**Background**

A small machine builder wants to offer a bench-top CNC gantry router to joinery, sign and model shops. They cut panels of wood, plastic and thin aluminium with a 6 mm cutter. The builder expects to make 50 a year. The control cabinet exists already and isn't part of this job.

**Goals**

- Rout an area of 650 x 400 mm, with 80 mm of vertical tool travel.
- Carry work of up to 50 kg. Clamping places lie no more than 25 mm apart across the bed.
- Hold a sideways cutting force of 100 N at the cutter's tip.
- Travel at 12 m/min along the work, 5 m/min across it and 2.5 m/min vertically.
- Return to a position within 0.1 mm.
- Let a fitter change any motor, switch or moving cable without cutting a wire.
- Made and bought parts cost no more than 5,000 euros a machine, without the cabinet.

**Constraints**

- Space on the bench, with all axes moving: 1,350 mm long, 950 mm wide, 750 mm high.
- Mass: 105 kg at most, for the customers' lift tables.
- Supply: one 230 V single-phase outlet, 1,800 W for spindle and axes together.
- The spindle is the 1,050 W milling motor that these shops already own, with a 43 mm collar.
- The vertical axis must take the builder's stock motors: NEMA 23 flange, bolts on a 47.14 mm square, 38.1 mm pilot, 8 mm shaft.
- Indoor use at 5 to 40 °C, in wood dust and aluminium chips.
- If a limit switch fails, an axis that runs on at full drive force must not damage the machine.
- The tool must not sink when the power fails.

# The design

**1. What the cutter and the work ask**

The 100 N cut is small; its lever is not. The cutter's tip hangs 174 mm below the middle of the vertical guides and up to 210 mm below the middle of the cross guides. The other cases are 50 kg on the bed, a screw turning at 2,400 rpm, and an axis driven into its stop.

**2. The gantry moves, the work stands still**

A moving table 650 mm long sweeps 1,300 mm. That leaves 50 mm of the 1,350 mm limit for clamps beyond the work, and the drive would have to reverse 50 kg of work as well. A moving gantry with a 200 mm foot gets 752 mm of travel from a 970 mm frame.

One central screw under the bed pushes the gantry. Two side screws would resist racking better, but add a second screw, motor and bearing set to the cost. With the cutter 231 mm off centre, racking puts 100 N x 231 / 115 / 2 = 100 N sideways on each guide block, whose usual rating is at least 770 N. So the load allows one screw; how far the gantry skews has to be measured.

**3. A bed that clamps anywhere and stays light**

A solid 20 mm aluminium plate with tapped holes weighs 34 kg. Eight 80 x 20 T-slot sections weigh 12 kg. The plate would take the machine from about 85 to 107 kg, past the limit. The sections have slots at 20 mm pitch and lie on five 40 x 40 bearers between 6 mm steel side plates.

**4. Guides out of the chips, at a round-rail price**

Both long axes run on supported 16 mm round rails with sealed open blocks. Profile rails are stiffer, but cost more and want machined seats. The Y shafts lie under the bed's edge, so chips fall past them.

On X two rails stand 116 mm apart with the screw midway. From a cut along Y a block takes 100 x 210 / 116 / 2 + 25 = 116 N, from one along X about 150 N.

**5. Screws, and the whirl of the long one**

Belts stretch and racks have backlash, which the 0.1 mm target can't spare. All axes have ball screws turned directly by their motors. X and Y share a 16 x 5 screw, nut, housing, fixed block and cover.

At 12 m/min the Y screw turns at 2,400 rpm. For a 12.9 mm root and 920 mm between bearings, the usual catalogue rule allows:

- one end fixed, one supported: 15.1 x 12.9 / 920² x 10⁷ = 2,300 rpm, too slow;
- both ends fixed: 21.9 x 12.9 / 920² x 10⁷ = 3,340 rpm.

So each end of the Y screw gets a pair of angular contact bearings. A shim of 0.1 to 0.9 mm, picked at assembly, makes the built-up screw 0.05 to 0.10 mm shorter than the room between the end plates, so that it is pulled taut. Two bars lead the thrust from the 6 mm rear plate into the last two bearers.

| Axis | Needed | Motor gives, running | Peak |
|---|---|---|---|
| Y | 100 N cut + 42 kg x 2 m/s² = 184 N, plus friction | servo, 2π x 1.27 x 0.9 / 0.005 = 1,430 N | at 3.8 N m, 4,300 N |
| X | 100 N, plus friction and acceleration | stepper at 1 N m, 1,130 N | 2,260 N |
| Z | 100 N + 49 N weight | stepper at 1 N m, lead 4 mm, 1,410 N | 2,820 N |

Y has a servo because a stepper has lost most of its torque at 2,400 rpm. X and Z run at 1,000 and 625 rpm, where the cheaper stepper serves.

The table shows what the motors can give. The drives are set lower: Y to 715 N at all times, for the supply; X to 600 N at a stall and 300 N running, for the uprights; Z to 450 and 225 N, for its bushings.

**6. Thin plates for the gantry**

Each upright is a 5 mm inner and a 3 mm outer steel plate, 15 mm apart on eight spacers, about 4 kg in all. A solid plate as thick as the pair weighs 13 kg.

An 8 mm steel plate joins the uprights and carries the X rails. Its ends aim the uprights, and so the Y blocks. A laser-cut edge leans by about a degree, 0.14 mm over 8 mm, so both ends are milled square in one set-up.

Under the side plates a 12 mm crossmember ties the uprights and takes the Y nut. At 4,300 N it would see about 92 MPa at the nut's screw holes.

**7. Carriage, slide and spindle**

The carriage is a box of 5 mm steel plates on a 10 mm aluminium back. Inside, two housings with two bushings each run on 12 mm shafts. From the cut a bushing takes 100 x 174 / 46 / 2 + 25 = 214 N, about half its usual rating. A slit clamp under an 8 mm shelf grips the 43 mm collar.

**8. Ends of travel**

Each axis has a home switch. Y also has a limit switch at the front, and its home switch is the rear limit. Polyurethane buffers begin 1 mm past the Y and X ranges. If the Y axis lands at full speed, with its set 715 N behind it, its buffers squeeze by 3.7 of the 8 mm that are free. The servo's own peak of 4,300 N would ask for 8.4 mm, so the amplifier's limit must be set first.

On X a pair of 12 mm buffers takes the landing's 1 J, with 600 N behind it, in 3.22 of 4.2 free mm: 565 x 3.22² / 2 = 1,000 + 600 x 3.22 N mm. The peak is 565 N/mm x 3.22 = 1,820 N. A 20 mm pair, with the stepper's full 2,260 N behind the landing, would reach 1,570 N/mm x 3.27 = 5.1 kN.

**9. Cables that unplug**

Two energy chains of 50 mm bend radius carry the leads to gantry and carriage. The earth wires end in screwed lugs, every other lead in a keyed plug, and no plug fits another voltage.

**Making, at 50 a year**

No piece needs a mould or die.

- **Plates, S235:** laser-cut flat outlines; threads and close holes drilled in jigs; powder coated, with joint faces bare. The bearing covers are zinc plated.
- **Cable brackets and trays, S235 and DC01:** laser-cut and folded, zinc plated.
- **Bed sections, bearers and angles, 6063:** sawn from stock profile.
- **Plain blocks, 6061:** sawn from flat bar, drilled and tapped.
- **Bearing blocks, housings, servo mount, carriage back, spindle clamp and cleats, 6061:** milled; a bearing seat and its cover's threads share one set-up.
- **Standoffs, spacers and the centring ring:** turned from bar.
- **Bought:** rails, blocks, shafts, bushings, screws, bearings, couplings, motors, chains, sockets, switches and buffers.

**Assembly and service**

1. Build the base lying on its bed: side plates, bearers, bed sections, corner blocks, Y rails.
2. Build the Y screw on the bench with its nut, bearings and shim; fit it with the end plates, then the mount and servo.
3. Turn the base over. Fit the left upright, the gantry plate with its X rails, screw and cable tray, then the right upright.
4. Bolt the crossmember to both uprights, and only then to the Y nut.
5. Add outer plates, X motor, carriage back, bottom, Z screw, slide, top, sides, Z motor and spindle.
6. Fit panel, Y tray, cable brackets and chains; plug the leads up and press them into the chains.
7. Set the Y amplifier's torque limit and the X and Z drivers' currents, and check each stall with a force gauge before the first run.

The Y nut is greased through the front arch with the gantry forward.

**Check against the brief**

Some verdicts rest on the limits of the three drives, which must be set before a machine first runs.

| Target | Verdict |
|---|---|
| 650 x 400 x 80 mm | Met: 752 x 462 x 100 mm |
| 50 kg of work | To be load-tested; one bed section alone would see 12 MPa |
| Clamping at 25 mm | Met: 20 mm |
| 100 N at the cutter | Thrust met on Y, 715 N for 100 N and friction; X's and Z's thrust at their lower currents, and the deflection, to be tested |
| 12, 5 and 2.5 m/min | Met on Y by calculation: 2,400 rpm, under the motor's 3,000 and the whirl's 3,340. Not shown on X and Z: whether the steppers reach 1,000 and 625 rpm at their lower currents is to be tested |
| 0.1 mm return | To be tested |
| No cut wires | Met but for the spindle: keyed plugs, and screwed lugs for earth. A shop's own spindle may have a moulded mains plug, so an adapter has to be specified |
| 1,350 x 950 x 750 mm | Met: 1,194 x 855 x 672 mm, gantry fully forward |
| 105 kg | About 85 kg estimated; to be weighed |
| 1,800 W | To be measured: ratings add up to 1,050 + 400 + 336 = 1,786 W, so with losses all drives at full load at once would pass the limit. So the amplifier is set to hold the Y servo to half its rated torque: 1,050 + 200 + 336 = 1,586 W leaves 214 W for losses. Whether 1,430 / 2 = 715 N covers the 184 N, friction and the spin-up of motor and screw is to be tested at 2 m/s² |
| 43 mm collar, NEMA 23 | Met: 43 mm clamp; 47.14 mm bolt square, 38.4 mm pilot hole, 8 mm coupling bore |
| 5 to 40 °C | To be tested: the bed's expansion changes the Y screw's pull, to be worked out first for 5 and 40 °C |
| Dust | Not shown: the Z screw lacks the bellows that it needs, and the seals are to be tested |
| Failed limit switch | Not shown on X's buffers, at its lower current: the landing's 1,820 N bends the inner upright that the carriage meets to 210 of the 235 MPa at yield, and its screws are still to be worked out. Missed on Z if the cutter lands on the work, with 940 N on a bushing, and on X and Y if the cutter is caught in the work or a clamp: 1,285 and 1,531 N on a bushing with a static rating of about 600 N. Y and, with its current cut, Z on their buffers to be tested: as they land, the spinning motor and screw add to the drive's force |
| Tool doesn't sink | To be tested: 49 N asks 0.03 N m of the unpowered stepper; if that slips, Z needs a brake, which the model lacks |
| 5,000 euros | Not costed, and the parts list has to be priced before release; served by untooled plates, round rails, two steppers and shared drive parts |

Weak spots, all still open; the drives' settings ease the stalled plunge and the inner uprights:

- **Stalled plunge.** At full current 2,820 N x 96 / 46 / 2 would put 2,940 N on a bushing, far past its static rating. Larger shafts would ease it, at the price of a bulkier slide. So the Z driver's current is cut until a stall gives 450 N: 450 x 96 / 46 / 2 = 470 N on a bushing, of a static rating of about 600 N. That spares it in a slow stall only: landing at speed, 450 N peaks at 900 N or more on an elastic stop, which puts 940 N on a bushing. So the larger shafts are needed here too. Running, 1,410 x 450 / 2,820 = 225 N is left for the 149 N needed; whether that also covers friction, with gentler acceleration, has to be tested.
- **Caught cutter.** If X or Y runs on with the cutter caught in the work or a clamp, a bushing takes 600 x 174 / 46 / 2 + 150 = 1,285 N from X and 715 x 174 / 46 / 2 + 179 = 1,531 N from Y, before the landing adds its share. Y can't be set low enough to spare it and still speed up the gantry. The slide needs larger shafts, with bushings that bear this load; the model doesn't have them yet.
- **Gantry plate.** Alone, on hinged ends, it would bend by 0.37 mm at 100 N, and its twist would add about 0.3 mm at the cutter's tip. The bolted rails stiffen it; how much has to be measured. The builder must be asked how far the tip may give; if it gives more, the plate must be thicker.
- **Inner uprights.** At full current a stalled X carriage would bend the one that it meets to about 260 MPa, past yield, as its holes leave 137 of 171 mm, and a landing's 5.1 kN would go well past that. An 8 mm plate would only just bear it, 5,100 x 66 / (137 x 8² / 6) = 230 MPa, at the price of mass, but its five M5 screws, 4 mm from the gantry plate's faces, would not: 5,100 x 70 / 4 = 89 kN. So the X driver's current is cut until a stall gives 600 N, and the buffers are softer. The landing's 1,820 N then puts 1,820 x 66 / (137 x 5² / 6) = 210 MPa in the 5 mm plate and, as the upright tips about the gantry plate's rear face, 1,820 x 70 / 4 / 5 = 6.4 kN on each screw; an M5 of class 8.8 has a proof load of 8.2 kN, but preload and uneven shares have to be added before release. Running, 1,130 x 600 / 2,260 = 300 N is left for the 100 N cut; whether that also covers friction and acceleration has to be tested.
- **Z screw.** It lies open and is greased with a brush. Against dust and chips it needs a bellows, which isn't in the model yet.

design.py (build123d, millimetres) builds the pieces and their assembly, and ends with product, the parts list, where each made piece names the folder of its shop programs. Its other words: bodies: what moves as one, the first standing still; joins: how the copies of a body hold; joints: a tree, each at 0 in the pose drawn; couples: gears, screws, belts and cables; cables: drawn only; order: each copy with the way it comes from, and how far; show: about six seconds of the product at work; slings: cloth or cord fast to two bodies; carries: the load of its use; yearly: how many are made in a year; spec: the ratings, loads, sizes and flows of such a product; drives: what moves each axis; tools: tool points with their payload; unit: two parts of one bought reducer or screw; tolerances: datums, sizes and fits that matter, by piece. Part 1 of 4:

FILE: design.py
"""CNC gantry router: fixed T-slot bed, moving gantry, three direct-driven ball screws."""
from collections import namedtuple
from math import cos, pi, radians, sin

from build123d import *


SIDES = (-1, 1)
RIGHT, LEFT, REAR, FRONT, UP, DOWN = (1, 0, 0), (-1, 0, 0), (0, 1, 0), (0, -1, 0), (0, 0, 1), (0, 0, -1)
ON_BASE = (Align.CENTER, Align.CENTER, Align.MIN)

# ---- Metric fasteners
PITCH = {3: 0.5, 4: 0.7, 5: 0.8, 6: 1, 8: 1.25, 12: 1, 16: 1}  # M12 and M16 are the fine threads of plugs and sockets
TAP_DRILL = {3: 2.5, 4: 3.3, 5: 4.2, 6: 5, 8: 6.8, 16: 15}
CLEAR = {3: 3.4, 4: 4.5, 5: 5.5, 8: 9}
CAP_HEAD = {3: (5.5, 2.5), 4: (7, 3), 5: (8.5, 4), 8: (13, 6)}  # diameter, key
SUNK_HEAD = {4: (8.96, 2.5), 5: (11.2, 3)}
M5_COUNTERBORE = (9.5, 5.5)
M5_ADJUST = 6  # wide hole, for parts that are set true at assembly
DOWEL, DOWEL_GRIP, DOWEL_PLAY = (4, 12), 0.02, 0.03  # an m6 pin; the hole that keeps it is reamed under, the one that slips onto it over
T_NUT = {5: (9.6, 5, 10), 8: (13.6, 9.5, 20)}  # width, depth in the slot, length
LEAD_IN, EDGE, RUN = 0.5, 0.3, 0.04  # chamfers on seats and on edges; play of sliding and running fits

# ---- Base; heights are from the bench
BED_W, FRAME_L, FRAME_H, FRAME_T = 640, 970, 141, 6
BED_L, END_Y = FRAME_L + 2 * FRAME_T, FRAME_L / 2
PLANK_W, PLANK_H, SLOT_PITCH, PLANK_CORE = 80, 20, 20, 4.2
SLOT_6 = [(3.1, 0), (3.1, 1.8), (5.5, 1.8), (5.5, 3.4), (2.8, 6.1)]  # half width and depth of a T-slot
SLOT_8 = [(4.1, 0), (4.1, 4.3), (10, 4.3), (10, 7.3), (5.1, 12.2)]
PLANK_VOID = [(6.1, 2.8), (2.7, 6.2), (2.7, 8.2)]
END_CORNER_R, ARCH_X, ARCH_H, ARCH_LEAN, ARCH_R = 25, 211, 28, 7, 26
SIDE_X, FOOT_Y = 285, 428  # outer face of a side plate, and where its feet begin
INSIDE_X = SIDE_X - FRAME_T
BEARER, BEARER_VOID, BEARER_WALL = 40, 5.5, 2.25  # section
BEARER_Z, END_BOLT_Y = FRAME_H - BEARER / 2, END_Y - BEARER / 2
BEARER_YS = (-END_BOLT_Y, -235, 0, 235, END_BOLT_Y)
END_BOLT_XS = (-210, 0, 210)
PLANK_SCREW_SPLIT, BEARER_THREAD = 12, 16
CORNER, CORNER_H, CORNER_L, CORNER_Z, TIP_RELIEF = 40, 60, END_Y - FOOT_Y, 24, 7  # block
CORNER_X = INSIDE_X - CORNER / 2
SCREW_END_HOLE = 20
THRUST_X, THRUST_W, THRUST_H, THRUST_BOLT_Z, THRUST_FRONT = 50, 20, 40, 70, BEARER_YS[-2] - BEARER / 2  # bars
CORE_TAP = BEARER - SLOT_8[-1][1]  # a thread from below runs through a bearer's wall and its core

# ---- TBR16 supported rails and their open blocks
SHAFT_D, RAIL_H, RAIL_W, RAIL_T, RAIL_ROWS, RAIL_PITCH = 16, 22, 50, 6, 37, 150
BLOCK_TOP, BLOCK_UNDER, BLOCK_W, BLOCK_BODY, BLOCK_FLANGE, BLOCK_ROWS = 18, 8, 62, 36, 8, 50
Y_BLOCK_L, Y_BLOCK_PITCH, X_BLOCK_L, X_BLOCK_PITCH = 85, 60, 42, 30
Y_RAIL_Z, Y_SCREW_Z, X_SCREW_Z, X_RAIL_GAP = 73, 57, 372, 116
SIDE_LOW = Y_RAIL_Z - RAIL_W / 2

# ---- Gantry; y is from the middle of an upright's foot
GANTRY_Y, Y_TRAVEL = 254, 752
INNER_X, INNER_T, OUTER_T = SIDE_X + RAIL_H + BLOCK_TOP, 5, 3
SPACER_L, SPACER_D, SPACER_STUD, SPACER_THREAD, SPACER_FLATS = 15, 10, 7, 10, (8, 4)
GAP_X = INNER_X + INNER_T
OUTER_X = GAP_X + SPACER_L
FOOT_HALF, UPRIGHT_LOW, UPRIGHT_TOP = 100, 31, 460
UPRIGHT_REAR = [(-FOOT_HALF, UPRIGHT_LOW, 5), (FOOT_HALF, UPRIGHT_LOW, 12), (FOOT_HALF, UPRIGHT_TOP, 4)]
INNER_OUTLINE = UPRIGHT_REAR + [(0, UPRIGHT_TOP, 6), (-FOOT_HALF, 226, 350)]
OUTER_OUTLINE = UPRIGHT_REAR + [(-2, UPRIGHT_TOP, 6), (-13, 378, 300), (-86, 207, 300), (-FOOT_HALF, 105, 400)]
WINDOWS, WINDOW_R = [[(-62, 99), (55, 99), (55, 168), (-54, 168)], [(-50, 194), (55, 194), (55, 264), (-24, 264)]], 20
SPACER_SPOTS = [(9, 451), (92, 451), (-27, 308), (92, 308), (-77, 179), (92, 179), (-84, 38), (85, 38)]
Y_BLOCK_Y = FOOT_HALF - Y_BLOCK_L / 2
BEAM_Y, BEAM_T = 74, 8  # front face of the gantry plate
BEAM_LOW = X_SCREW_Z - (X_RAIL_GAP + RAIL_W) / 2
BEAM_SCREW_ZS, BEAM_DOWEL_Z = (300, 330, 372, 414, 448), 315
CROSS_TOP, CROSS_T, CROSS_END, CROSS_REAR, CROSS_TAPER = 41, 12, 21, 66, (60, 200)  # crossmember
CLEAT_L, CLEAT_W, CLEAT_H, CLEAT_BOLT_Z, CLEAT_SCREWS, KEY_HOLE = 27, 29, 21, 49, (14, 19), 12  # cleat
STRIKER, STRIKER_BOLTS = (25, 2 * CROSS_END, 18), [(0, -11), (0, 11)]
LOCKNUT_HOLE, Z_LOCKNUT_HOLE, COUPLING_HOLE, STANDOFF_HOLE = 28, 23, 36, 11

# ---- Screw drives; z runs toward the motor from the fixed block's inner face, y away from the block's base
Screw = namedtuple("Screw", "d lead journal small fixed idle idle_w groove clip_d clip_t tail locknut")
SCREW_16 = Screw(d=16, lead=5, journal=12, small=10, fixed=28, idle=26, idle_w=8, groove=8, clip_d=16, clip_t=1, tail=10, locknut=19)
SCREW_12 = Screw(d=12, lead=4, journal=10, small=8, fixed=26, idle=22, idle_w=7, groove=6, clip_d=12, clip_t=0.7, tail=4, locknut=16)
Nut = namedtuple("Nut", "body length flange flats thick circle m width base top long bolts")  # an SFU flanged nut, then its housing
NUT_16 = Nut(body=28, length=42, flange=48, flats=40, thick=10, circle=38, m=5, width=52, base=21, top=18, long=40, bolts=(42, 24))
NUT_12 = Nut(body=22, length=35, flange=42, flats=30, thick=8, circle=32, m=4, width=46, base=25, top=16, long=30, bolts=(36, 16))
NUT_DOWEL_PROUD, DOWEL_SLOT = 4, (6, DOWEL[0] + RUN)  # the slots lie across the thrust, so that a nut can find its screw
PORT_ANGLE, PORT_M, PORT_DEPTH, GREASE_BORE, GREASE_PIPE_L, NIPPLE = -22.5, 6, 6, 2, 50, (9, 12.5, 14)  # nipple's square, height, reach
SUPPORT_W, SUPPORT_BASE, SUPPORT_TOP, SUPPORT_BOLTS, SUPPORT_DROP = 60, 25, 22, 46, 18  # width, centre height and axial bolts as BK12 and BF12
FIXED_L, FIXED_ROWS, IDLE_L, IDLE_INSET, IDLE_FLOAT, IDLE_SHOULDER = 25, 12, 20, 6, 1, 2
Z_SHOULDER, Z_IDLE_W, Z_IDLE_TOP, Z_IDLE_PITCH = 11, 50, 15, 34
BEARING_W, PROUD, SHOULDER_BORE, SLEEVE_L, SLEEVE_WALL, SLEEVE_PLAY, LOCKNUT_L = 8, 0.5, 21, 10.5, 2, 0.2, 8
SEAT_DEPTH = 2 * BEARING_W - PROUD  # the pair stands proud, so that the cover clamps it
LOCK_THREAD_Z = SEAT_DEPTH + SLEEVE_L - 3  # a locknut's thread begins under the spacer
COVER, COVER_T, COVER_BOLTS = 36, 5, 25
FRONT_BLOCK_L, LOCKNUT_WELL, SCREW_END_INSET = 40, 32, 2  # the Y screw's front support, and its end below the front plate's face
SHIM_BORE, SHIM_T, SHIM_PLAY = 20, 0.5, 0.2  # DIN 988 20 x 28
FRONT_SEAT_DEPTH, FRONT_TIP = SEAT_DEPTH + SHIM_T, FRONT_BLOCK_L + FRAME_T - SCREW_END_INSET
COUPLING_D, COUPLING_L, COUPLING_GRIP, PINCH_X, PINCH_Y, PINCH_ZS = 30, 40, 16, 10.5, 4, (5, 35)
STEPPER_COUPLING_Z, SERVO_COUPLING_Z = 45, 36
STEPPER, STEPPER_L, STEPPER_BOLTS, STEPPER_PILOT, STEPPER_FLANGE, STEPPER_SHAFT = 57, 100, 47.14, 38.1, 5, 8  # NEMA 23
STEPPER_OUTLET, OUTLET, STEPPER_STUB = 90, (7, 10, 14), (6.35, 14)
STEPPER_ROTOR, SERVO_ROTOR, ARMATURE = (36, 14, 84), (32, 20, 80), (38, 70, 140)  # diameter, from, to
SERVO, SERVO_L, SERVO_BOLTS, SERVO_PILOT, SERVO_FLANGE, SERVO_SHAFT, SERVO_OUTLET = 60, 125, 49.5, 50, 7, 14, 95  # 60 mm flange
MOUNT_L, MOUNT_BORE, MOUNT_RECESS = 55, 34, 4
PILOT_D, PILOT_BORE, PILOT_GRIP, PILOT_SEAT = 36, 25, 2.5, 3  # the ring that centres the servo mount on the fixed block
SERVO_BOX, SERVO_SOCKETS = (48, 16, 27), {"Servo": -12, "Encoder": 12}
STANDOFF_L, STANDOFF_AF, STANDOFF_D, STANDOFF_FOOT, STANDOFF_HEAD, STUD_LOW, STUD_HIGH = 58, 8, 5.5, 4, 2, 5, 9

# ---- Carriage; its origin is on the Z screw, at the height of the X screw
CARRIAGE_X, X_TRAVEL = 31, 462
BACK_T, BACK_HALF, BOX_LOW, BOX_HIGH, BOX_T = 10, 78, -91, 120, 5
BACK_REAR = BEAM_Y - RAIL_H - BLOCK_TOP
BACK_Y, BOX_HALF = BACK_REAR - BACK_T, BACK_HALF + BOX_T
BOX_FRONT, BOX_REAR, WALL_REAR = -36, 53, 27
NOTCH_HALF, NOTCH_X, NOTCH_Y, NOTCH_R = 32, 62, 21, 5  # room for the X screw's bearing blocks
COVER_NOTCH_HALF, COVER_NOTCH_X = 21, 55  # and for the bearing cover, with the buffers squeezed
X_BLOCK_X = 42
NUT_POCKET, NUT_POCKET_X = (66, 53), -7
NUT_POCKET_DEPTH = BACK_REAR - (BEAM_Y - SUPPORT_BASE - NUT_16.base)
LID_SCREW_XS = (14, 42, 67)  # cap screws above, cap screws below, countersunk screws
ANGLE, ANGLE_T, ANGLE_L, ANGLE_HOLE = 30, 3, 42, 18
Z_SHAFT_D, Z_SHAFT_X = 12, 50
HOLDER_L, HOLDER_W, HOLDER_BOLTS, HOLDER_FLANGE, HOLDER_H, HOLDER_BOSS = 47, 14, 36, 7, 13, 25  # SHF12
HOLDER_LUG, HOLDER_SLIT, HOLDER_PINCH = 15.5, 1.5, (11, -8, 6.5)
MOTOR_PLATE, MOTOR_PLATE_T, STANDOFF_GRID = (82, 57), 3, (70, 44)
SIGHT_SLOT_AT, SIGHT_SLOT = (-7, 84), (8, 26, 2)

# ---- Slide; its origin is on the Z screw, amid the bushings
SLIDE_Z, Z_RANGE = 9, (-44.5, 55.5)
HOUSING_L, HOUSING_IN, HOUSING_OUT, HOUSING_REAR, HOUSING_BOLT_XS, HOUSING_BOLT_Z = 80, 19, 21, 15, (-14, 10), 31
HOUSING_SPOT = (18, 12)  # spare threads beside the slide plate
BUSHING_D, BUSHING_L, BUSHING_Z = 21, 30, 23  # LM12UU
BORE_CLIP_D, BORE_CLIP_T, BORE_CLIP_GROOVE, BORE_CLIP_Z = 22, 1, 1.1, BUSHING_Z + BUSHING_L / 2  # DIN 472 21 x 1
BUSHING_SPACER = (20, 17, 2 * BUSHING_Z - BUSHING_L - 0.2)  # outside, bore, length
SLIDE_HALF, SLIDE_H, SLIDE_T, SLIDE_TAB = 66, 76, 6, 52
SLIDE_FRONT = -NUT_12.base - SLIDE_T
CHEEK_X, CHEEK_T, CHEEK_FRONT, CHEEK_TOE, CHEEK_HEEL, CHEEK_LOW, GUSSET = 41, 6, -108, -147, -49, -124, (-91, -56)
CHEEK_SCREW_ZS, SHELF_SCREW_YS = (-28, 0, 28), (-134, -98, -62)
CHEEK_ROW = [(-99, 19 - 13 * i) for i in range(5)]  # spare holes for attachments
CHEEK_SPOTS = [(-68, 23), (-41, -9), (-68, -99), (-127, -102)]
SHELF_TOP, SHELF_T = -114, 8
SPINDLE_Y, COLLAR_D, COLLAR_L = -96, 43, 20  # 43 mm Euro collar
NOSE, NOSE_H, BARREL, BARREL_LOW, BARREL_TOP, CORD_Y, CORD_TOP = (62, 78, 5), 45, (56, 72, 12), 59, 185, 19, 258
NOSE_FOOT, NOSE_FOOT_H = (58, 74, 5), 20
ARBOR_D, COLLET_NUT = 12, (15, 18)
COLLET_END, CUTTER_D, CUTTER_L, CUTTER_TIP = -44, 6, 38, -60  # cutter
CLAMP_R, CLAMP_T, CLAMP_FILLET = 27, 12, 4.5
CLAMP_TAIL, CLAMP_SLIT, CLAMP_PINCH, CLAMP_BOLTS = (-12, 36, 8, 45), 2, (33, 5), [(29, 16), (26, 38)]

# ---- Energy chains, their trays and brackets
CHAIN_INSIDE, CHAIN_WALL, CHAIN_R, CHAIN_PITCH, Y_LINKS, X_LINKS = (40, 15), 1.5, 50, 18, 32, 24
CHAIN_W, CHAIN_H = (size + 2 * CHAIN_WALL for size in CHAIN_INSIDE)
CHAIN_END, CHAIN_FLOOR, CHAIN_BOLTS = 34, 3, [(12, -12), (12, 12)]  # the bracket at each end
SHEET_T, BEND_R, CLINCH_HOLE, BRACKET_T = 2, 2, 5.4, 4
Y_CHAIN_X, Y_ANCHOR, X_ANCHOR = 380, 54, -5  # an anchor lies under its towed end at mid-travel
Y_TRAY_Z, Y_TRAY_W, Y_TRAY_LIP, Y_TRAY_ENDS, Y_TRAY_TAIL, Y_TRAY_BOLT_YS, Y_TRAY_FOOT = 7, 56, 20, (-345, 415), 480, (405, 465), -320
X_TRAY_ENDS, X_TRAY_Z, X_TRAY_W, X_TRAY_BACK, X_TRAY_LIP, X_TRAY_BOLT_Z = (-260, 280), 300, 66, 30, 14, 22
X_TRAY_BOLT_XS = (-210, -60, 100, 250)
X_CHAIN_Y = BEAM_Y + BEAM_T + X_TRAY_W / 2
TOW_YS, TOW_L, TOW_TOP, TOW_REAR, TOW_BOLTS, TOW_KEY_HOLE = (Y_ANCHOR, 86), 60, 204, 127, [(70, 135), (70, 175)], 10
TOW_LOW, TOW_X = Y_TRAY_Z + SHEET_T + 2 * CHAIN_R - BRACKET_T, OUTER_X + OUTER_T
BRACKET_XS, BRACKET_Z, BRACKET_UP, BRACKET_LEG, BRACKET_BOLTS = (27, 64), 92, 25, 85, [(35, 109), (55, 109)]
BRACKET_YS, BRACKET_NOTCH, BRACKET_FACE, BRACKET_FLANGE = (96, 104, 172), 84, 138, 34  # the notch passes the right upright
BRACKET_DROP = X_SCREW_Z + BRACKET_Z + BRACKET_T - (X_TRAY_Z + SHEET_T + 2 * CHAIN_R)
PANEL_XS, PANEL_ZS, PANEL_FOOT, PANEL_BOLTS = (292, 440), (15, 100), 100, [(305, 25), (305, 85)]
PANEL_REAR = END_Y + FRAME_T + BRACKET_T

# ---- Sockets and plugs
POLES = {"Mains": 3, "Servo": 4, "Stepper": 5, "Switch": 6, "Encoder": 8}  # no plug fits another voltage
KINDS = {"spindle": "Mains", "X motor": "Stepper", "Z motor": "Stepper", "Y home": "Switch", "Y limit": "Switch", "X switch": "Switch", "Z switch": "Switch"}
PANEL_SOCKETS = {"Y home": (366, 38), "Y limit": (366, 62), "Z switch": (366, 86), "Z motor": (390, 38), "spindle": (390, 62), "X switch": (390, 86),
                 "X motor": (414, 38)}
TOW_SOCKETS, TOW_SOCKET_Y = {"X switch": 372, "X motor": 395}, 113
BRACKET_SOCKETS, BRACKET_SOCKET_Z = {"Z switch": 115, "Z motor": 138, "spindle": 161}, 46
SOCKET_M, SOCKET_AF, SOCKET_HALF, SOCKET_DEPTH, PLUG_M, PLUG_NOSE, PLUG_BORE, PLUG_L = 16, 19, 13, 8, 12, 8, 9, 36
PANEL_EARTHS, BEAM_EARTHS, BRACKET_EARTH, LUG_L, LUG_T, WASHER_T = [(414, 88), (430, 88)], [(265, 345), (200, 336)], (46, 62), 14, 1, 0.6

SWITCH, SWITCH_BOLTS = (10, 27, 6), [(0, 13), (0, 21)]
Y_SWITCH_YS, X_SWITCH_SPOT, Z_SWITCH_SPOT = (386, -402), (248, 362), (-33, 38)  # on Y the home switch, which is also the rear limit, then the front limit switch
HOME_NOTCH_W, HOME_NOTCH_R = 20, 5  # in the crossmember's rear edge, which so trips the home switch only at the end of the range
LEAD_SLOT, LEAD_SLOT_AT = (20, 9), 40  # a switch passes through its grommet
SWITCH_GAP, FLAG, FLAG_BOLTS, EAR_L = 1.2, (48, 8, 10), (-19, 19), 18  # steel targets: on aluminium a switch reaches only 1 mm
# The buffers are polyurethane of 90 Shore A. A Y pair gives 1180 N/mm: it stops 5.6 J in 3 mm, and with the servo's own peak of 3500 N behind that in 7 of the 8 mm that are free.
# An X pair gives 565 N/mm: it stops 1 J with 600 N behind it in 3.2 of 4.2 mm, and so spares the inner uprights.
Y_BUFFER, X_STOP = (30, 30, 8), (12, 10, 5)  # diameter, length, stud
Z_BUFFER = (30, 2, 11.7)  # a washer, wider than the bushings' bore; its own bore grips the shaft
LEFT_STOP_SPOTS, RIGHT_STOP_SPOTS = [(12, X_SCREW_Z + s * 42) for s in SIDES], [(14, s * 56) for s in SIDES]  # on the left upright; on the carriage's right side


# ---- Patterns and holes

def grid(across, along, x=0, y=0):
    """The four corners of a rectangle about (x, y)."""
    return [(x + i * across / 2, y + j * along / 2) for i in SIDES for j in SIDES]


def spread(count, pitch):
    """Even steps about zero."""
    return [(i - (count - 1) / 2) * pitch for i in range(count)]


def frame(at, z, x=None):
    """A place with its z axis, and perhaps its x axis, given."""
    return Plane(origin=at, x_dir=x or (RIGHT if not z[0] else UP if z[1] else REAR), z_dir=z).location


Drilled = namedtuple("Drilled", "at along d depth through tapped reamed sink counterbore")


def holes(spots, along, d, depth, through=False, tapped=False, reamed=False, sink=0, counterbore=None):
    """Holes that enter at the spots; a tapped hole's depth is that of its thread."""
    return [Drilled(at, along, d, depth, through, tapped, reamed, sink, counterbore) for at in spots]


def plate_holes(spots, thick, d, **kind):
    """Holes through a plate that lies on z = 0."""
    return holes([(x, y, thick) for x, y in spots], DOWN, d, thick, through=True, **kind)


def dowel_holes(spots, along, proud):
    """Blind press holes for dowels that stand so far proud."""
    return holes(spots, along, DOWEL[0] - DOWEL_GRIP, DOWEL[1] - proud + 1, reamed=True)


def drill_depth(hole):
    """A blind thread is drilled three pitches deeper."""
    return hole.depth + (3 * PITCH[hole.d] if hole.tapped and not hole.through else 0)


def nut_bolts(nut):
    return [(nut.circle / 2 * cos(radians(a)), nut.circle / 2 * sin(radians(a))) for a in (-45, 0, 45, 135, 180, 225)]


def plank_screws(x):
    """Two rows under a plank, in its outermost slots that lie over the bearers; a row that meets a bearer's end bolt passes either side of it."""
    slots = [x + u for u in spread(PLANK_W // SLOT_PITCH, SLOT_PITCH) if abs(x + u) < INSIDE_X]
    return [(u, s * PLANK_SCREW_SPLIT) for u in (slots[0], slots[-1]) for s in (SIDES if abs(u) > INSIDE_X - BEARER_THREAD else [0])]


PLANK_XS = spread(BED_W // PLANK_W, PLANK_W)
END_TOP_BOLTS = [(x, BEARER_Z) for x in END_BOLT_XS]
END_LOW_BOLTS = [(s * CORNER_X, CORNER_Z) for s in SIDES]
AXIAL_BOLTS = grid(SUPPORT_BOLTS, SUPPORT_DROP, 0, -SUPPORT_DROP / 2)
SIDE_BOLTS = [(y, BEARER_Z) for y in BEARER_YS] + [(s * END_BOLT_Y, CORNER_Z) for s in SIDES]
Y_RAIL_BOLTS = [(y, s * RAIL_ROWS / 2) for y in spread(7, RAIL_PITCH) for s in SIDES]
X_RAIL_BOLTS = [(x, s * RAIL_ROWS / 2) for x in spread(5, RAIL_PITCH) for s in SIDES]
X_RAIL_ZS = [X_SCREW_Z + s * X_RAIL_GAP / 2 for s in SIDES]
Y_BLOCK_BOLTS = [p for s in SIDES for p in grid(Y_BLOCK_PITCH, BLOCK_ROWS, s * Y_BLOCK_Y, Y_RAIL_Z)]
X_BLOCK_BOLTS = [p for at in grid(2 * X_BLOCK_X, X_RAIL_GAP) for p in grid(X_BLOCK_PITCH, BLOCK_ROWS, *at)]
BEAM_BOLTS, BEAM_DOWELS = ([(BEAM_Y + BEAM_T / 2, z) for z in zs] for zs in (BEAM_SCREW_ZS, [BEAM_DOWEL_Z]))
X_SCREW_SPOT = (BEAM_Y - SUPPORT_BASE, X_SCREW_Z)
X_STANDOFF_SPOTS = grid(STEPPER_BOLTS, STEPPER_BOLTS, *X_SCREW_SPOT)
FIXED_BOLTS = grid(SUPPORT_BOLTS, FIXED_ROWS, 0, FIXED_L / 2)
IDLE_BOLTS = [(s * SUPPORT_BOLTS / 2, IDLE_L / 2) for s in SIDES]
Z_IDLE_BOLTS = [(s * Z_IDLE_PITCH / 2, IDLE_L / 2) for s in SIDES]
X_SUPPORT_BOLTS = [(INNER_X - FIXED_L + z, X_SCREW_Z + x) for x, z in FIXED_BOLTS] + [(z - INNER_X, X_SCREW_Z + x) for x, z in IDLE_BOLTS]
Z_SUPPORT_BOLTS = [(x, BOX_HIGH - FIXED_L + z) for x, z in FIXED_BOLTS] + [(x, BOX_LOW + z) for x, z in Z_IDLE_BOLTS]
COVER_SPOTS, STEPPER_SPOTS, SERVO_SPOTS = (grid(a, a) for a in (COVER_BOLTS, STEPPER_BOLTS, SERVO_BOLTS))
CLEAT_BOLTS = [p for s in SIDES for p in grid(*CLEAT_SCREWS, s * (INNER_X - CLEAT_L / 2))]
STRIKER_SPOTS = [(s * CORNER_X + x, y) for s in SIDES for x, y in STRIKER_BOLTS]
Y_NUT_BOLTS = grid(*NUT_16.bolts, 0, NUT_16.long / 2 - CROSS_END)
X_NUT_BOLTS = grid(*NUT_16.bolts[::-1])
NUT_DOWELS = [s * NUT_16.bolts[0] / 2 for s in SIDES]
Y_NUT_DOWELS, X_NUT_DOWELS = [(x, NUT_16.long / 2 - CROSS_END) for x in NUT_DOWELS], [(0, z) for z in NUT_DOWELS]
FLAG_Y = SUPPORT_BASE - SWITCH[2] - SWITCH_GAP - FLAG[1] / 2
X_LEAD_SLOT, Z_LEAD_SLOT = ((x + LEAD_SLOT_AT, y) for x, y in (X_SWITCH_SPOT, Z_SWITCH_SPOT))
Z_NUT_TOP = 4
Z_NUT_BOLTS = grid(*NUT_12.bolts, 0, Z_NUT_TOP - NUT_12.long / 2)
CROSS_POCKET_W, CROSS_POCKET_R, CROSS_POCKET_DEPTH = NUT_16.width + 16, 7, CROSS_TOP - (Y_SCREW_Z - NUT_16.base)
TOP_CAPS, BOTTOM_CAPS, LID_SUNK = ([(s * x, BACK_Y + BACK_T / 2) for s in SIDES] for x in LID_SCREW_XS)
HOLDER_SPOTS = grid(2 * Z_SHAFT_X, HOLDER_BOLTS)
ANGLE_LID_SPOTS = [(s * (BOX_HALF + ANGLE_T - ANGLE_HOLE), 0) for s in SIDES]
ANGLE_LOW, ANGLE_HIGH = BOX_LOW - BOX_T - ANGLE_T, BOX_HIGH + BOX_T + ANGLE_T
ANGLE_WALL_SPOTS = [(0, ANGLE_LOW + ANGLE_HOLE), (0, ANGLE_HIGH - ANGLE_HOLE)]
HOUSING_BOLTS = [(s * (Z_SHAFT_X + x), k * HOUSING_BOLT_Z) for s in SIDES for x in HOUSING_BOLT_XS for k in SIDES]
CHEEK_BOLTS = [(s * (CHEEK_X + CHEEK_T / 2), z) for s in SIDES for z in CHEEK_SCREW_ZS]
SHELF_BOLTS = [(y, SHELF_TOP - SHELF_T / 2) for y in SHELF_SCREW_YS]

END_PLATE_HOLES = (plate_holes(END_TOP_BOLTS + END_LOW_BOLTS, FRAME_T, CLEAR[8])
                   + plate_holes([(x, Y_SCREW_Z + y) for x, y in AXIAL_BOLTS], FRAME_T, M5_ADJUST))
FRONT_PLATE_HOLES = END_PLATE_HOLES + plate_holes([(0, Y_SCREW_Z)], FRAME_T, SCREW_END_HOLE)
THRUST_SPOTS = [(s * THRUST_X, THRUST_BOLT_Z) for s in SIDES]
THRUST_HOLES = (plate_holes([(0, y) for y in BEARER_YS[-2:]], THRUST_H, CLEAR[8])
                + holes([(0, END_Y, THRUST_BOLT_Z - (FRAME_H - BEARER - THRUST_H))], FRONT, 8, 16, tapped=True))
REAR_PLATE_HOLES = (END_PLATE_HOLES + plate_holes([(0, Y_SCREW_Z)], FRAME_T, PILOT_D + 1) + plate_holes(THRUST_SPOTS, FRAME_T, CLEAR[8])
                    + plate_holes(PANEL_BOLTS, FRAME_T, 5, tapped=True))
SIDE_PLATE_HOLES = (plate_holes(SIDE_BOLTS, FRAME_T, CLEAR[8])
                    + plate_holes([(y, Y_RAIL_Z + z) for y, z in Y_RAIL_BOLTS], FRAME_T, 5, tapped=True)
                    + holes([(tip + y, SIDE_LOW, FRAME_T / 2) for tip in Y_SWITCH_YS for _, y in SWITCH_BOLTS], REAR, 3, 6, tapped=True))
BEARER_HOLES = (holes([(*at, -BEARER / 2) for x in PLANK_XS for at in plank_screws(x)], UP, CLEAR[5], BEARER, through=True)
                + holes([(x, 0, -BEARER / 2) for x, _ in THRUST_SPOTS], UP, 8, CORE_TAP, through=True, tapped=True)
                + [h for s in SIDES for h in holes([(s * INSIDE_X, 0, 0)], (-s, 0, 0), 8, BEARER_THREAD, tapped=True)])
BUFFER_RISE = CROSS_TOP - CROSS_T + Y_BUFFER[0] / 2 - CORNER_Z
LAST_RAIL_BOLT = (END_Y + Y_RAIL_BOLTS[0][0], Y_RAIL_Z - RAIL_ROWS / 2 - CORNER_Z)
CORNER_HOLES = (holes([(0, 0, 0)], REAR, 8, 12, tapped=True) + holes([(0, CORNER_L, BUFFER_RISE)], FRONT, Y_BUFFER[2], 14, tapped=True)
                + [h for s in SIDES for h in holes([(s * CORNER / 2, BEARER / 2, 0)], (-s, 0, 0), 8, 12, tapped=True)]
                + holes([(CORNER / 2, *LAST_RAIL_BOLT)], LEFT, TIP_RELIEF, CORNER, through=True))
INNER_HOLES = (plate_holes(Y_BLOCK_BOLTS + BEAM_BOLTS, INNER_T, M5_ADJUST) + plate_holes([(0, CLEAT_BOLT_Z)], INNER_T, CLEAR[8])
               + plate_holes(SPACER_SPOTS, INNER_T, 5, tapped=True) + plate_holes(BEAM_DOWELS, INNER_T, DOWEL[0] + DOWEL_PLAY, reamed=True))
LEFT_INNER_HOLES = INNER_HOLES + plate_holes([X_SCREW_SPOT], INNER_T, SCREW_END_HOLE) + plate_holes(LEFT_STOP_SPOTS, INNER_T, X_STOP[2], tapped=True)
RIGHT_INNER_HOLES = INNER_HOLES + plate_holes([X_SCREW_SPOT], INNER_T, LOCKNUT_HOLE) + plate_holes(X_STANDOFF_SPOTS, INNER_T, 5, tapped=True)
SPACER_HOLES = holes([(0, 0, SPACER_L)], DOWN, 5, SPACER_THREAD, tapped=True)
LEFT_OUTER_HOLES = plate_holes(SPACER_SPOTS, OUTER_T, M5_ADJUST) + plate_holes([(0, CLEAT_BOLT_Z)], OUTER_T, KEY_HOLE)
RIGHT_OUTER_HOLES = (LEFT_OUTER_HOLES + plate_holes([X_SCREW_SPOT], OUTER_T, COUPLING_HOLE) + plate_holes(X_STANDOFF_SPOTS, OUTER_T, STANDOFF_HOLE)
                     + plate_holes(TOW_BOLTS, OUTER_T, 5, tapped=True))
X_TRAY_SPOTS = [(x, X_TRAY_Z + X_TRAY_BOLT_Z) for x in X_TRAY_BOLT_XS]
BEAM_HOLES = (plate_holes([(x, z + row) for z in X_RAIL_ZS for x, row in X_RAIL_BOLTS] + X_SUPPORT_BOLTS + X_TRAY_SPOTS + BEAM_EARTHS, BEAM_T, 5, tapped=True)
              + plate_holes([(X_SWITCH_SPOT[0] + y, X_SWITCH_SPOT[1]) for _, y in SWITCH_BOLTS], BEAM_T, 3, tapped=True)
              + [h for s in SIDES for h in holes([(s * INNER_X, z, BEAM_T / 2) for z in BEAM_SCREW_ZS], (-s, 0, 0), 5, 9, tapped=True)]
              + [h for s in SIDES for h in dowel_holes([(s * INNER_X, BEAM_DOWEL_Z, BEAM_T / 2)], (-s, 0, 0), INNER_T)])
CROSS_HOLES = (plate_holes(CLEAT_BOLTS, CROSS_T, M5_ADJUST) + plate_holes(Y_NUT_BOLTS, CROSS_T - CROSS_POCKET_DEPTH, M5_ADJUST)
               + plate_holes(STRIKER_SPOTS, CROSS_T, 5, tapped=True))
STRIKER_HOLES = plate_holes(STRIKER_BOLTS, STRIKER[2], CLEAR[5])
CLEAT_HOLES = (holes([(x, y, 0) for x, y in grid(*CLEAT_SCREWS)], UP, 5, 10, tapped=True)
               + holes([(CLEAT_L / 2, 0, CLEAT_BOLT_Z - CROSS_TOP)], LEFT, 8, 17, tapped=True))
PORT_OUT, PORT_IN = ((s * cos(radians(PORT_ANGLE)), s * sin(radians(PORT_ANGLE)), 0) for s in (1, -1))
PORT_AT = (PORT_OUT[0] * NUT_16.flange / 2, PORT_OUT[1] * NUT_16.flange / 2, NUT_16.thick / 2)
PORT_TAPS = holes([PORT_AT], PORT_IN, PORT_M, PORT_DEPTH, through=True, tapped=True)
COVER_TAPS = holes([(x, y, 0) for x, y in COVER_SPOTS], UP, 4, 8, tapped=True)
FIXED_HOLES, IDLE_HOLES = (
    holes([(x, y, 0) for x, y in AXIAL_BOLTS], UP, CLEAR[5], length, through=True)
    + holes([(x, SUPPORT_TOP, z) for x, z in bolts], FRONT, M5_ADJUST, SUPPORT_BASE + SUPPORT_TOP, through=True, counterbore=M5_COUNTERBORE) + more
    for length, bolts, more in ((FIXED_L, FIXED_BOLTS, COVER_TAPS), (IDLE_L, IDLE_BOLTS, [])))
FRONT_BLOCK_HOLES = COVER_TAPS + holes([(x, y, FRONT_BLOCK_L) for x, y in AXIAL_BOLTS], DOWN, 5, 11.5, tapped=True)
Z_FIXED_HOLES, Z_IDLE_HOLES = (
    holes([(x, top, z) for x, z in bolts], FRONT, M5_ADJUST, BACK_Y + top, through=True) + more
    for top, bolts, more in ((Z_SHOULDER, FIXED_BOLTS, COVER_TAPS), (Z_IDLE_TOP, Z_IDLE_BOLTS, [])))
COVER_HOLES = plate_holes([(0, 0)], COVER_T, SHOULDER_BORE) + plate_holes(COVER_SPOTS, COVER_T, CLEAR[4], sink=SUNK_HEAD[4][0])
NUT_HOUSING_HOLES = {nut: holes([(x, y, 0) for x, y in nut_bolts(nut)], DOWN, nut.m, nut.thick + 1.5, tapped=True)
                     + holes([(x, -nut.base, z) for x, z in grid(*nut.bolts, 0, -nut.long / 2)], REAR, 5, 11.5, tapped=True)
                     for nut in (NUT_16, NUT_12)}
NUT_HOUSING_HOLES[NUT_16] += (dowel_holes([(x, -NUT_16.base, -NUT_16.long / 2) for x in NUT_DOWELS], REAR, NUT_DOWEL_PROUD)
                              + holes([(x, FLAG_Y, -NUT_16.long) for x in FLAG_BOLTS], UP, 4, 7.5, tapped=True))
FLAG_HOLES = holes([(x, 0, FLAG[2] / 2) for x in FLAG_BOLTS], DOWN, CLEAR[4], FLAG[2], through=True)
MOUNT_HOLES = (holes([(x, y, 0) for x, y in AXIAL_BOLTS], UP, 5, 10.5, tapped=True)
               + holes([(x, y, MOUNT_L) for x, y in SERVO_SPOTS], DOWN, 5, 10.5, tapped=True)
               + holes([(PINCH_X, SERVO / 2, SERVO_COUPLING_Z + z - FIXED_L - FRAME_T) for z in PINCH_ZS], FRONT, 8, 22, through=True))
BACK_HOLES = (plate_holes(X_BLOCK_BOLTS, BACK_T, CLEAR[5], counterbore=M5_COUNTERBORE) + plate_holes(X_NUT_BOLTS, BACK_T, M5_ADJUST)
              + plate_holes(Z_SUPPORT_BOLTS + BRACKET_BOLTS, BACK_T, 5, tapped=True)
              + [h for z, way, caps in ((BOX_LOW, REAR, BOTTOM_CAPS), (BOX_HIGH, FRONT, TOP_CAPS))
                 for h in holes([(x, z, BACK_T / 2) for x, _ in caps + LID_SUNK], way, 5, 12.5, tapped=True)])
LID_HOLES = (plate_holes(HOLDER_SPOTS, BOX_T, M5_ADJUST) + plate_holes(LID_SUNK, BOX_T, CLEAR[5], sink=SUNK_HEAD[5][0])
             + plate_holes(ANGLE_LID_SPOTS, BOX_T, 5, tapped=True))
BOTTOM_HOLES = LID_HOLES + plate_holes(BOTTOM_CAPS, BOX_T, M5_ADJUST)
TOP_HOLES = (LID_HOLES + plate_holes(TOP_CAPS, BOX_T, M5_ADJUST) + plate_holes([(0, 0)], BOX_T, Z_LOCKNUT_HOLE)
             + plate_holes(grid(*STANDOFF_GRID), BOX_T, 5, tapped=True))
LEFT_WALL_HOLES = plate_holes(ANGLE_WALL_SPOTS, BOX_T, 5, tapped=True)
RIGHT_WALL_HOLES = (plate_holes(ANGLE_WALL_SPOTS, BOX_T, 5, tapped=True) + plate_holes(RIGHT_STOP_SPOTS, BOX_T, X_STOP[2], tapped=True)
                    + plate_holes([(Z_SWITCH_SPOT[0] + y, Z_SWITCH_SPOT[1]) for _, y in SWITCH_BOLTS], BOX_T, 3, tapped=True))
ANGLE_HOLES = (holes([(ANGLE_HOLE, 0, 0)], REAR, M5_ADJUST, ANGLE_T, through=True)
               + holes([(0, ANGLE_HOLE, 0)], RIGHT, M5_ADJUST, ANGLE_T, through=True))
MOTOR_PLATE_HOLES = (plate_holes(STEPPER_SPOTS + grid(*STANDOFF_GRID), MOTOR_PLATE_T, CLEAR[5])
                     + plate_holes([(0, 0)], MOTOR_PLATE_T, STEPPER_PILOT + 0.3))
X_STANDOFF_HOLES = holes([(0, 0, STANDOFF_L)], DOWN, 5, 9, tapped=True)
HOUSING_HOLES = (holes([(x, -NUT_12.base, k * HOUSING_BOLT_Z) for x in HOUSING_BOLT_XS for k in SIDES], REAR, 5, 11.5, tapped=True)
                 + holes([(HOUSING_SPOT[0], -NUT_12.base, k * HOUSING_SPOT[1]) for k in SIDES], REAR, 3, 5, tapped=True))
SLIDE_HOLES = plate_holes(HOUSING_BOLTS + Z_NUT_BOLTS, SLIDE_T, M5_ADJUST) + plate_holes(CHEEK_BOLTS, SLIDE_T, CLEAR[4], sink=SUNK_HEAD[4][0])
CHEEK_HOLES = {s: plate_holes(CHEEK_ROW, CHEEK_T, 3) + plate_holes(CHEEK_SPOTS, CHEEK_T, 5)
               + holes([(SLIDE_FRONT, z, CHEEK_T / 2) for z in CHEEK_SCREW_ZS], LEFT, 4, 7.5, tapped=True)
               + holes([(y, z, CHEEK_T * (s > 0)) for y, z in SHELF_BOLTS], (0, 0, -s), CLEAR[4], CHEEK_T, through=True, sink=SUNK_HEAD[4][0])
               for s in SIDES}
SHELF_HOLES = (plate_holes([(0, 0)], SHELF_T, COLLAR_D + 0.4) + plate_holes(CLAMP_BOLTS, SHELF_T, 5, tapped=True)
               + [h for s in SIDES for h in holes([(s * CHEEK_X, y - SPINDLE_Y, SHELF_T / 2) for y in SHELF_SCREW_YS], (-s, 0, 0), 4, 7.5, tapped=True)])
CLAMP_HOLES = (holes([(x, y, 0) for x, y in CLAMP_BOLTS], UP, M5_ADJUST, CLAMP_T, through=True, counterbore=M5_COUNTERBORE)
               + holes([(CLAMP_TAIL[0], *CLAMP_PINCH)], RIGHT, CLEAR[5], -CLAMP_TAIL[0] - CLAMP_SLIT / 2)
               + holes([(CLAMP_TAIL[0], *CLAMP_PINCH)], RIGHT, 5, 26.5, tapped=True))
Y_TRAY_BOLTS = [(0, y) for y in Y_TRAY_BOLT_YS]
Y_TRAY_HOLES = plate_holes([(y, Y_ANCHOR + x) for x, y in CHAIN_BOLTS], SHEET_T, CLINCH_HOLE) + plate_holes(Y_TRAY_BOLTS, SHEET_T, M5_ADJUST)
X_TRAY_HOLES = (plate_holes([(X_ANCHOR + x, X_TRAY_W / 2 + y) for x, y in CHAIN_BOLTS], SHEET_T, CLINCH_HOLE)
                + holes([(x, 0, X_TRAY_BOLT_Z) for x in X_TRAY_BOLT_XS], REAR, M5_ADJUST, SHEET_T, through=True))
PANEL_HOLES = (plate_holes(PANEL_BOLTS, BRACKET_T, M5_ADJUST) + plate_holes(PANEL_SOCKETS.values(), BRACKET_T, SOCKET_M, tapped=True)
               + plate_holes(PANEL_EARTHS, BRACKET_T, 5, tapped=True)
               + holes([(Y_CHAIN_X, Y_TRAY_Z - BRACKET_T, PANEL_REAR - y) for y in Y_TRAY_BOLT_YS], REAR, 5, BRACKET_T, through=True, tapped=True))
TOW_CHAIN_BOLTS = [(Y_ANCHOR + x, Y_CHAIN_X + y - TOW_X) for x, y in CHAIN_BOLTS]
TOW_HOLES = (plate_holes(TOW_BOLTS, BRACKET_T, M5_ADJUST)
             + holes([(x, TOW_LOW, z) for x, z in TOW_CHAIN_BOLTS], REAR, 4, BRACKET_T, through=True, tapped=True)
             + holes([(x, TOW_TOP, z) for x, z in TOW_CHAIN_BOLTS], FRONT, TOW_KEY_HOLE, BRACKET_T, through=True)
             + holes([(TOW_SOCKET_Y, TOW_TOP, x - TOW_X) for x in TOW_SOCKETS.values()], FRONT, SOCKET_M, BRACKET_T, through=True, tapped=True))
BRACKET_HOLES = (holes([(x, BACK_REAR, z - BRACKET_Z) for x, z in BRACKET_BOLTS], REAR, M5_ADJUST, BRACKET_T, through=True)
                 + plate_holes([BRACKET_EARTH], BRACKET_T, 5, tapped=True)
                 + holes([(X_ANCHOR + x, X_CHAIN_Y + y, -BRACKET_DROP) for x, y in CHAIN_BOLTS], UP, 4, BRACKET_T, through=True, tapped=True)
                 + holes([(BRACKET_FACE, y, BRACKET_SOCKET_Z - BRACKET_Z) for y in BRACKET_SOCKETS.values()], LEFT, SOCKET_M, BRACKET_T, through=True, tapped=True))


# ---- Features that many pieces share; each acts on the BuildPart that is open

def outline(corners):
    """A polygon from (x, y) or (x, y, corner radius)."""
    with BuildSketch() as sketch:
        Polygon(*[c[:2] for c in corners], align=None)
        for x, y, radius in (c for c in corners if len(c) == 3):
            fillet(sketch.vertices().sort_by_distance((x, y, 0))[0], radius)
    return sketch.sketch


def mirrored(half):
    """Corners of an outline that is symmetric about x = 0, from those of its right half."""
    return half + [(-c[0], *c[1:]) for c in reversed(half)]


def prism(corners, start, end, plane=Plane.XY, mode=Mode.ADD):
    extrude(plane.offset(start) * outline(corners), end - start, mode=mode)


def brick(xs, ys, zs, mode=Mode.ADD):
    with Locations(tuple(sum(span) / 2 for span in (xs, ys, zs))):
        Box(*(abs(b - a) for a, b in (xs, ys, zs)), mode=mode)


def rod(d, start, end, spots=((0, 0),), mode=Mode.ADD):
    with Locations(*[(x, y, start) for x, y in spots]):
        Cylinder(d / 2, end - start, align=ON_BASE, mode=mode)


def hexagon(across, start, end, mode=Mode.ADD):
    with BuildSketch(Plane.XY.offset(start)) as sketch:
        RegularPolygon(across / 2, 6, major_radius=False)
    extrude(sketch.sketch, end - start, mode=mode)


def turned(profile, mode=Mode.ADD):
    """Revolves (radius, z) corners about z."""
    revolve(Plane.XZ * outline(profile), Axis.Z, mode=mode)


def slots(spots, size, start, end, turn=0):
    with BuildSketch(Plane.XY.offset(start)) as sketch:
        with Locations(*spots):
            SlotOverall(*size, rotation=turn)
    extrude(sketch.sketch, end - start, mode=Mode.SUBTRACT)


def rounded(width, height, radius, x=0, y=0):
    return [(x + i * width / 2, y + j * height / 2, radius) for i, j in ((-1, -1), (1, -1), (1, 1), (-1, 1))]


def drill(pattern):
    """Cuts holes with their countersinks and counterbores; a blind thread or dowel hole keeps its drill's end."""
    cutters = []
    for hole in pattern:
        r = hole.d / 2
        mouth = [(r, 0)]
        if hole.sink:
            mouth = [(hole.sink / 2, 0), (r, hole.sink / 2 - r)]
        if hole.counterbore:
            wide, deep = hole.counterbore
            mouth = [(wide / 2, 0), (wide / 2, deep), (r, deep)]
        end = [(0, hole.depth + (0.6 * r if hole.reamed and not hole.through else 0))]
        if hole.tapped and not hole.through:
            core = TAP_DRILL[hole.d] / 2
            end = [(core, hole.depth), (core, drill_depth(hole)), (0, drill_depth(hole) + 0.6 * core)]
        with BuildPart() as cutter:
            turned([(0, 0), *mouth, (r, hole.depth), *end])
        cutters.append(frame(hole.at, hole.along) * cutter.part)
    add(cutters, mode=Mode.SUBTRACT)


def seat(d, start, end, both=False):
    """A bore along z with a lead-in at its start, or at both ends."""
    step = LEAD_IN if end > start else -LEAD_IN
    far = [(d / 2, end - step), (d / 2 + LEAD_IN, end)] if both else [(d / 2, end)]
    turned([(0, start), (d / 2 + LEAD_IN, start), (d / 2, start + step), *far, (0, end)], Mode.SUBTRACT)


def plate(corners, thick, pattern, windows=()):
    with BuildPart() as part:
        extrude(outline(corners), thick)
        for window in windows:
            extrude(outline(window), thick, mode=Mode.SUBTRACT)
        drill(pattern)
    return part.part


def quarter_turns(points, count):
    for _ in range(count):
        points = [(-y, x) for x, y in points]
    return points


def t_slot(shape, x, face):
    """Corners of a slot in the face y = -face, from left to right."""
    return [(x - w, d - face) for w, d in shape] + [(x + w, d - face) for w, d in reversed(shape)]


# ---- Made pieces: base

PLANK_CORES = [(x, 0) for x in spread(4, SLOT_PITCH)]
PLANK_VOIDS = [[(x + u, v) for u, v in mirrored([(a, -b) for a, b in PLANK_VOID[::-1]] + PLANK_VOID)] for x in spread(3, SLOT_PITCH)]
PLANK_HALF = ([p for x, _ in PLANK_CORES for p in t_slot(SLOT_6, x, PLANK_H / 2)] + [(PLANK_W / 2 - 0.6, -PLANK_H / 2), (PLANK_W / 2, 0.6 - PLANK_H / 2)]
              + quarter_turns(t_slot(SLOT_6, 0, PLANK_W / 2), 1) + [(PLANK_W / 2, PLANK_H / 2 - 0.6), (PLANK_W / 2 - 0.6, PLANK_H / 2)])
PLANK_SECTION = PLANK_HALF + quarter_turns(PLANK_HALF, 2)
BEARER_SECTION = [p for k in range(4) for p in quarter_turns(
    [(1 - BEARER / 2, -BEARER / 2), *(t_slot(SLOT_8, 0, BEARER / 2) if k else []), (BEARER / 2 - 1, -BEARER / 2)], k)]  # closed underneath
BEARER_VOIDS = [t_slot(SLOT_8[2:], 0, BEARER / 2)] + [
    [c[:2] for c in rounded(BEARER_VOID, BEARER_VOID, 0, *at)] for at in grid(*2 * [BEARER - 2 * BEARER_WALL - BEARER_VOID])]


def make_bed_section():
    """80 x 20 T-slot profile, slot 6."""
    with BuildPart() as part:
        with BuildSketch():
            Polygon(*PLANK_SECTION, align=None)
            for void in PLANK_VOIDS:
                Polygon(*void, align=None, mode=Mode.SUBTRACT)
            with Locations(*PLANK_CORES):
                Circle(PLANK_CORE / 2, mode=Mode.SUBTRACT)
        extrude(amount=BED_L / 2, both=True)
    return part.part

def make_bearer():
    """40 x 40 T-slot profile, slot 8."""
    with BuildPart() as part:
        with BuildSketch(Plane.YZ):
            Polygon(*BEARER_SECTION, align=None)
            for void in BEARER_VOIDS:
                Polygon(*void, align=None, mode=Mode.SUBTRACT)
            Circle(TAP_DRILL[8] / 2, mode=Mode.SUBTRACT)
        extrude(amount=INSIDE_X, both=True)
        drill(BEARER_HOLES)
    return part.part


END_OUTLINE = mirrored([(ARCH_X - ARCH_LEAN, ARCH_H, ARCH_R), (ARCH_X, 0), (BED_W / 2, 0), (BED_W / 2, FRAME_H, END_CORNER_R)])


def make_front_plate():
    return plate(END_OUTLINE, FRAME_T, FRONT_PLATE_HOLES)


def make_rear_plate():
    return plate(END_OUTLINE, FRAME_T, REAR_PLATE_HOLES)


def make_side_plate():
    return plate(mirrored([(FOOT_Y, SIDE_LOW, 4), (FOOT_Y, 1), (END_Y, 1), (END_Y, FRAME_H - 0.5)]), FRAME_T, SIDE_PLATE_HOLES)


def make_corner_block():
    """Joins a side plate's foot to the end plate, and carries a Y buffer."""
    with BuildPart() as part:
        brick((-CORNER / 2, CORNER / 2), (0, CORNER_L), (-CORNER / 2, CORNER_H - CORNER / 2))
        drill(CORNER_HOLES)
    return part.part


def make_thrust_bar():
    """Leads the Y screw's thrust from the thin rear plate into the last two bearers."""
    with BuildPart() as part:
        brick((-THRUST_W / 2, THRUST_W / 2), (THRUST_FRONT, END_Y), (0, THRUST_H))
        drill(THRUST_HOLES)
    return part.part


BEND_OUT, BRACKET_OUT = BEND_R + SHEET_T, 2 * BRACKET_T  # outer radii; the brackets are bent to an inner radius of one thickness
PANEL_OUTLINE = rounded(PANEL_XS[1] - PANEL_XS[0], PANEL_ZS[1] - PANEL_ZS[0], 4, sum(PANEL_XS) / 2, sum(PANEL_ZS) / 2)
TRAY_TAIL_HALF = Y_TRAY_W / 2 - BEND_OUT - SHEET_T


def make_y_cable_tray():
    """Carries the Y chain beside the right rail, clear of all that moves."""
    t, half = SHEET_T, Y_TRAY_W / 2
    with BuildPart() as part:
        prism(mirrored([(half, 0, BEND_OUT), (half, Y_TRAY_LIP), (half - t, Y_TRAY_LIP), (half - t, t, BEND_R)]), -Y_TRAY_ENDS[1], -Y_TRAY_ENDS[0], Plane.XZ)
        brick((-TRAY_TAIL_HALF, TRAY_TAIL_HALF), (Y_TRAY_ENDS[1], Y_TRAY_TAIL), (0, t))
        drill(Y_TRAY_HOLES)
    return part.part


def make_socket_panel():
    """Stands out beside the rear plate with the sockets for the cabinet's cables; its foot carries the Y tray."""
    t, low = BRACKET_T, Y_TRAY_Z - BRACKET_T
    with BuildPart() as part:
        extrude(outline(PANEL_OUTLINE), t)
        prism([(PANEL_ZS[0], 0), (PANEL_ZS[0], t), (low + t, t, t), (low + t, PANEL_FOOT), (low, PANEL_FOOT), (low, 0, BRACKET_OUT)],
              Y_CHAIN_X - Y_TRAY_W / 2, Y_CHAIN_X + Y_TRAY_W / 2, Plane.YZ)
        drill(PANEL_HOLES)
    return part.part


# ---- Made pieces: screw drives

def bearing_block(width, base, top, length):
    brick((-width / 2, width / 2), (-base, top), (0, length))


def idle_depth(screw):
    """Deeper than the bearing stands, so that it floats as the screw warms."""
    return IDLE_INSET + screw.idle_w + IDLE_FLOAT


def idle_seat(screw):
    seat(screw.idle, IDLE_L, IDLE_L - idle_depth(screw))
    Hole(screw.idle / 2 - IDLE_SHOULDER)


def make_fixed_block():
    """Holds the pair of 7001 bearings on X and Y."""
    with BuildPart() as part:
        bearing_block(SUPPORT_W, SUPPORT_BASE, SUPPORT_TOP, FIXED_L)
        seat(SCREW_16.fixed, 0, SEAT_DEPTH)
        seat(PILOT_D, FIXED_L, FIXED_L - PILOT_GRIP)
        Hole(SHOULDER_BORE / 2)
        drill(FIXED_HOLES)
    return part.part


def make_front_block():
    """Holds the Y screw's second pair of 7001 bearings; a socket reaches the locknut through the well in its foot."""
    with BuildPart() as part:
        bearing_block(SUPPORT_W, SUPPORT_BASE, SUPPORT_TOP, FRONT_BLOCK_L)
        seat(SCREW_16.fixed, 0, FRONT_SEAT_DEPTH)
        seat(LOCKNUT_WELL, FRONT_BLOCK_L, FIXED_L)
        Hole(SHOULDER_BORE / 2)
        drill(FRONT_BLOCK_HOLES)
    return part.part


def make_idle_block():
    """Holds the 6000 bearing on X."""
    with BuildPart() as part:
        bearing_block(SUPPORT_W, SUPPORT_BASE, SUPPORT_TOP, IDLE_L)
        idle_seat(SCREW_16)
        drill(IDLE_HOLES)
    return part.part


def make_z_fixed_block():
    with BuildPart() as part:
        bearing_block(SUPPORT_W, BACK_Y, Z_SHOULDER, FIXED_L)
        bearing_block(COVER, BACK_Y, COVER / 2, FIXED_L)
        seat(SCREW_12.fixed, 0, SEAT_DEPTH)
        Hole(SHOULDER_BORE / 2)
        drill(Z_FIXED_HOLES)
    return part.part


def make_z_idle_block():
    with BuildPart() as part:
        bearing_block(Z_IDLE_W, BACK_Y, Z_IDLE_TOP, IDLE_L)
        idle_seat(SCREW_12)
        drill(Z_IDLE_HOLES)
    return part.part


def make_bearing_cover():
    return plate(rounded(COVER, COVER, 3), COVER_T, COVER_HOLES)


def ring(outer, inner, length, edge=EDGE):
    with BuildPart() as part:
        rod(outer, 0, length)
        Hole(inner / 2)
        chamfer(part.edges().filter_by(GeomType.CIRCLE), edge)
    return part.part


def make_bearing_spacer(screw):
    """Carries the locknut's load to the inner rings."""
    return ring(screw.journal + 2 * SLEEVE_WALL, screw.journal + SLEEVE_PLAY, SLEEVE_L)


def make_nut_housing(nut):
    with BuildPart() as part:
        brick((-nut.width / 2, nut.width / 2), (-nut.base, nut.top), (-nut.long, 0))
        seat(nut.body, 0, -nut.long)
        drill(NUT_HOUSING_HOLES[nut])
    return part.part


def make_servo_mount():
    """The hollow block that the Y motor is flanged to; the coupling turns inside, and is tightened through two holes."""
    with BuildPart() as part:
        Box(SERVO, SERVO, MOUNT_L, align=ON_BASE)
        Hole(MOUNT_BORE / 2)
        seat(PILOT_D, 0, PILOT_SEAT)
        seat(SERVO_PILOT, MOUNT_L, MOUNT_L - MOUNT_RECESS)
        drill(MOUNT_HOLES)
    return part.part


def make_centring_ring():
    """Reaches through the rear plate from the fixed block's recess into the servo mount's, so that motor and screw line up."""
    with BuildPart() as part:
        rod(PILOT_D - RUN, 0, FRAME_T + 2 * PILOT_GRIP)
        chamfer(part.edges().filter_by(GeomType.CIRCLE), EDGE)
        Hole(PILOT_BORE / 2)
    return part.part


def stud(root, tip):
    """M5, with a relief at the shoulder and a chamfered tip."""
    way = 1 if tip > root else -1
    turned([(0, root), (1.9, root), (1.9, root + 1.5 * way), (2.5, root + 1.5 * way), (2.5, tip - 0.5 * way), (2, tip), (0, tip)])


def make_z_standoff():
    with BuildPart() as part:
        rod(STANDOFF_D, 0, STANDOFF_L)
        hexagon(STANDOFF_AF, 0, STANDOFF_FOOT)
        hexagon(STANDOFF_AF, STANDOFF_L - STANDOFF_HEAD, STANDOFF_L)
        stud(0, -STUD_LOW)
        stud(STANDOFF_L, STANDOFF_L + STUD_HIGH)
    return part.part


def make_x_standoff():
    with BuildPart() as part:
        hexagon(STANDOFF_AF, 0, STANDOFF_L)
        stud(0, -STUD_LOW)
        drill(X_STANDOFF_HOLES)
    return part.part


# ---- Made pieces: gantry

WINDOW_OUTLINES = [[(*corner, WINDOW_R) for corner in window] for window in WINDOWS]
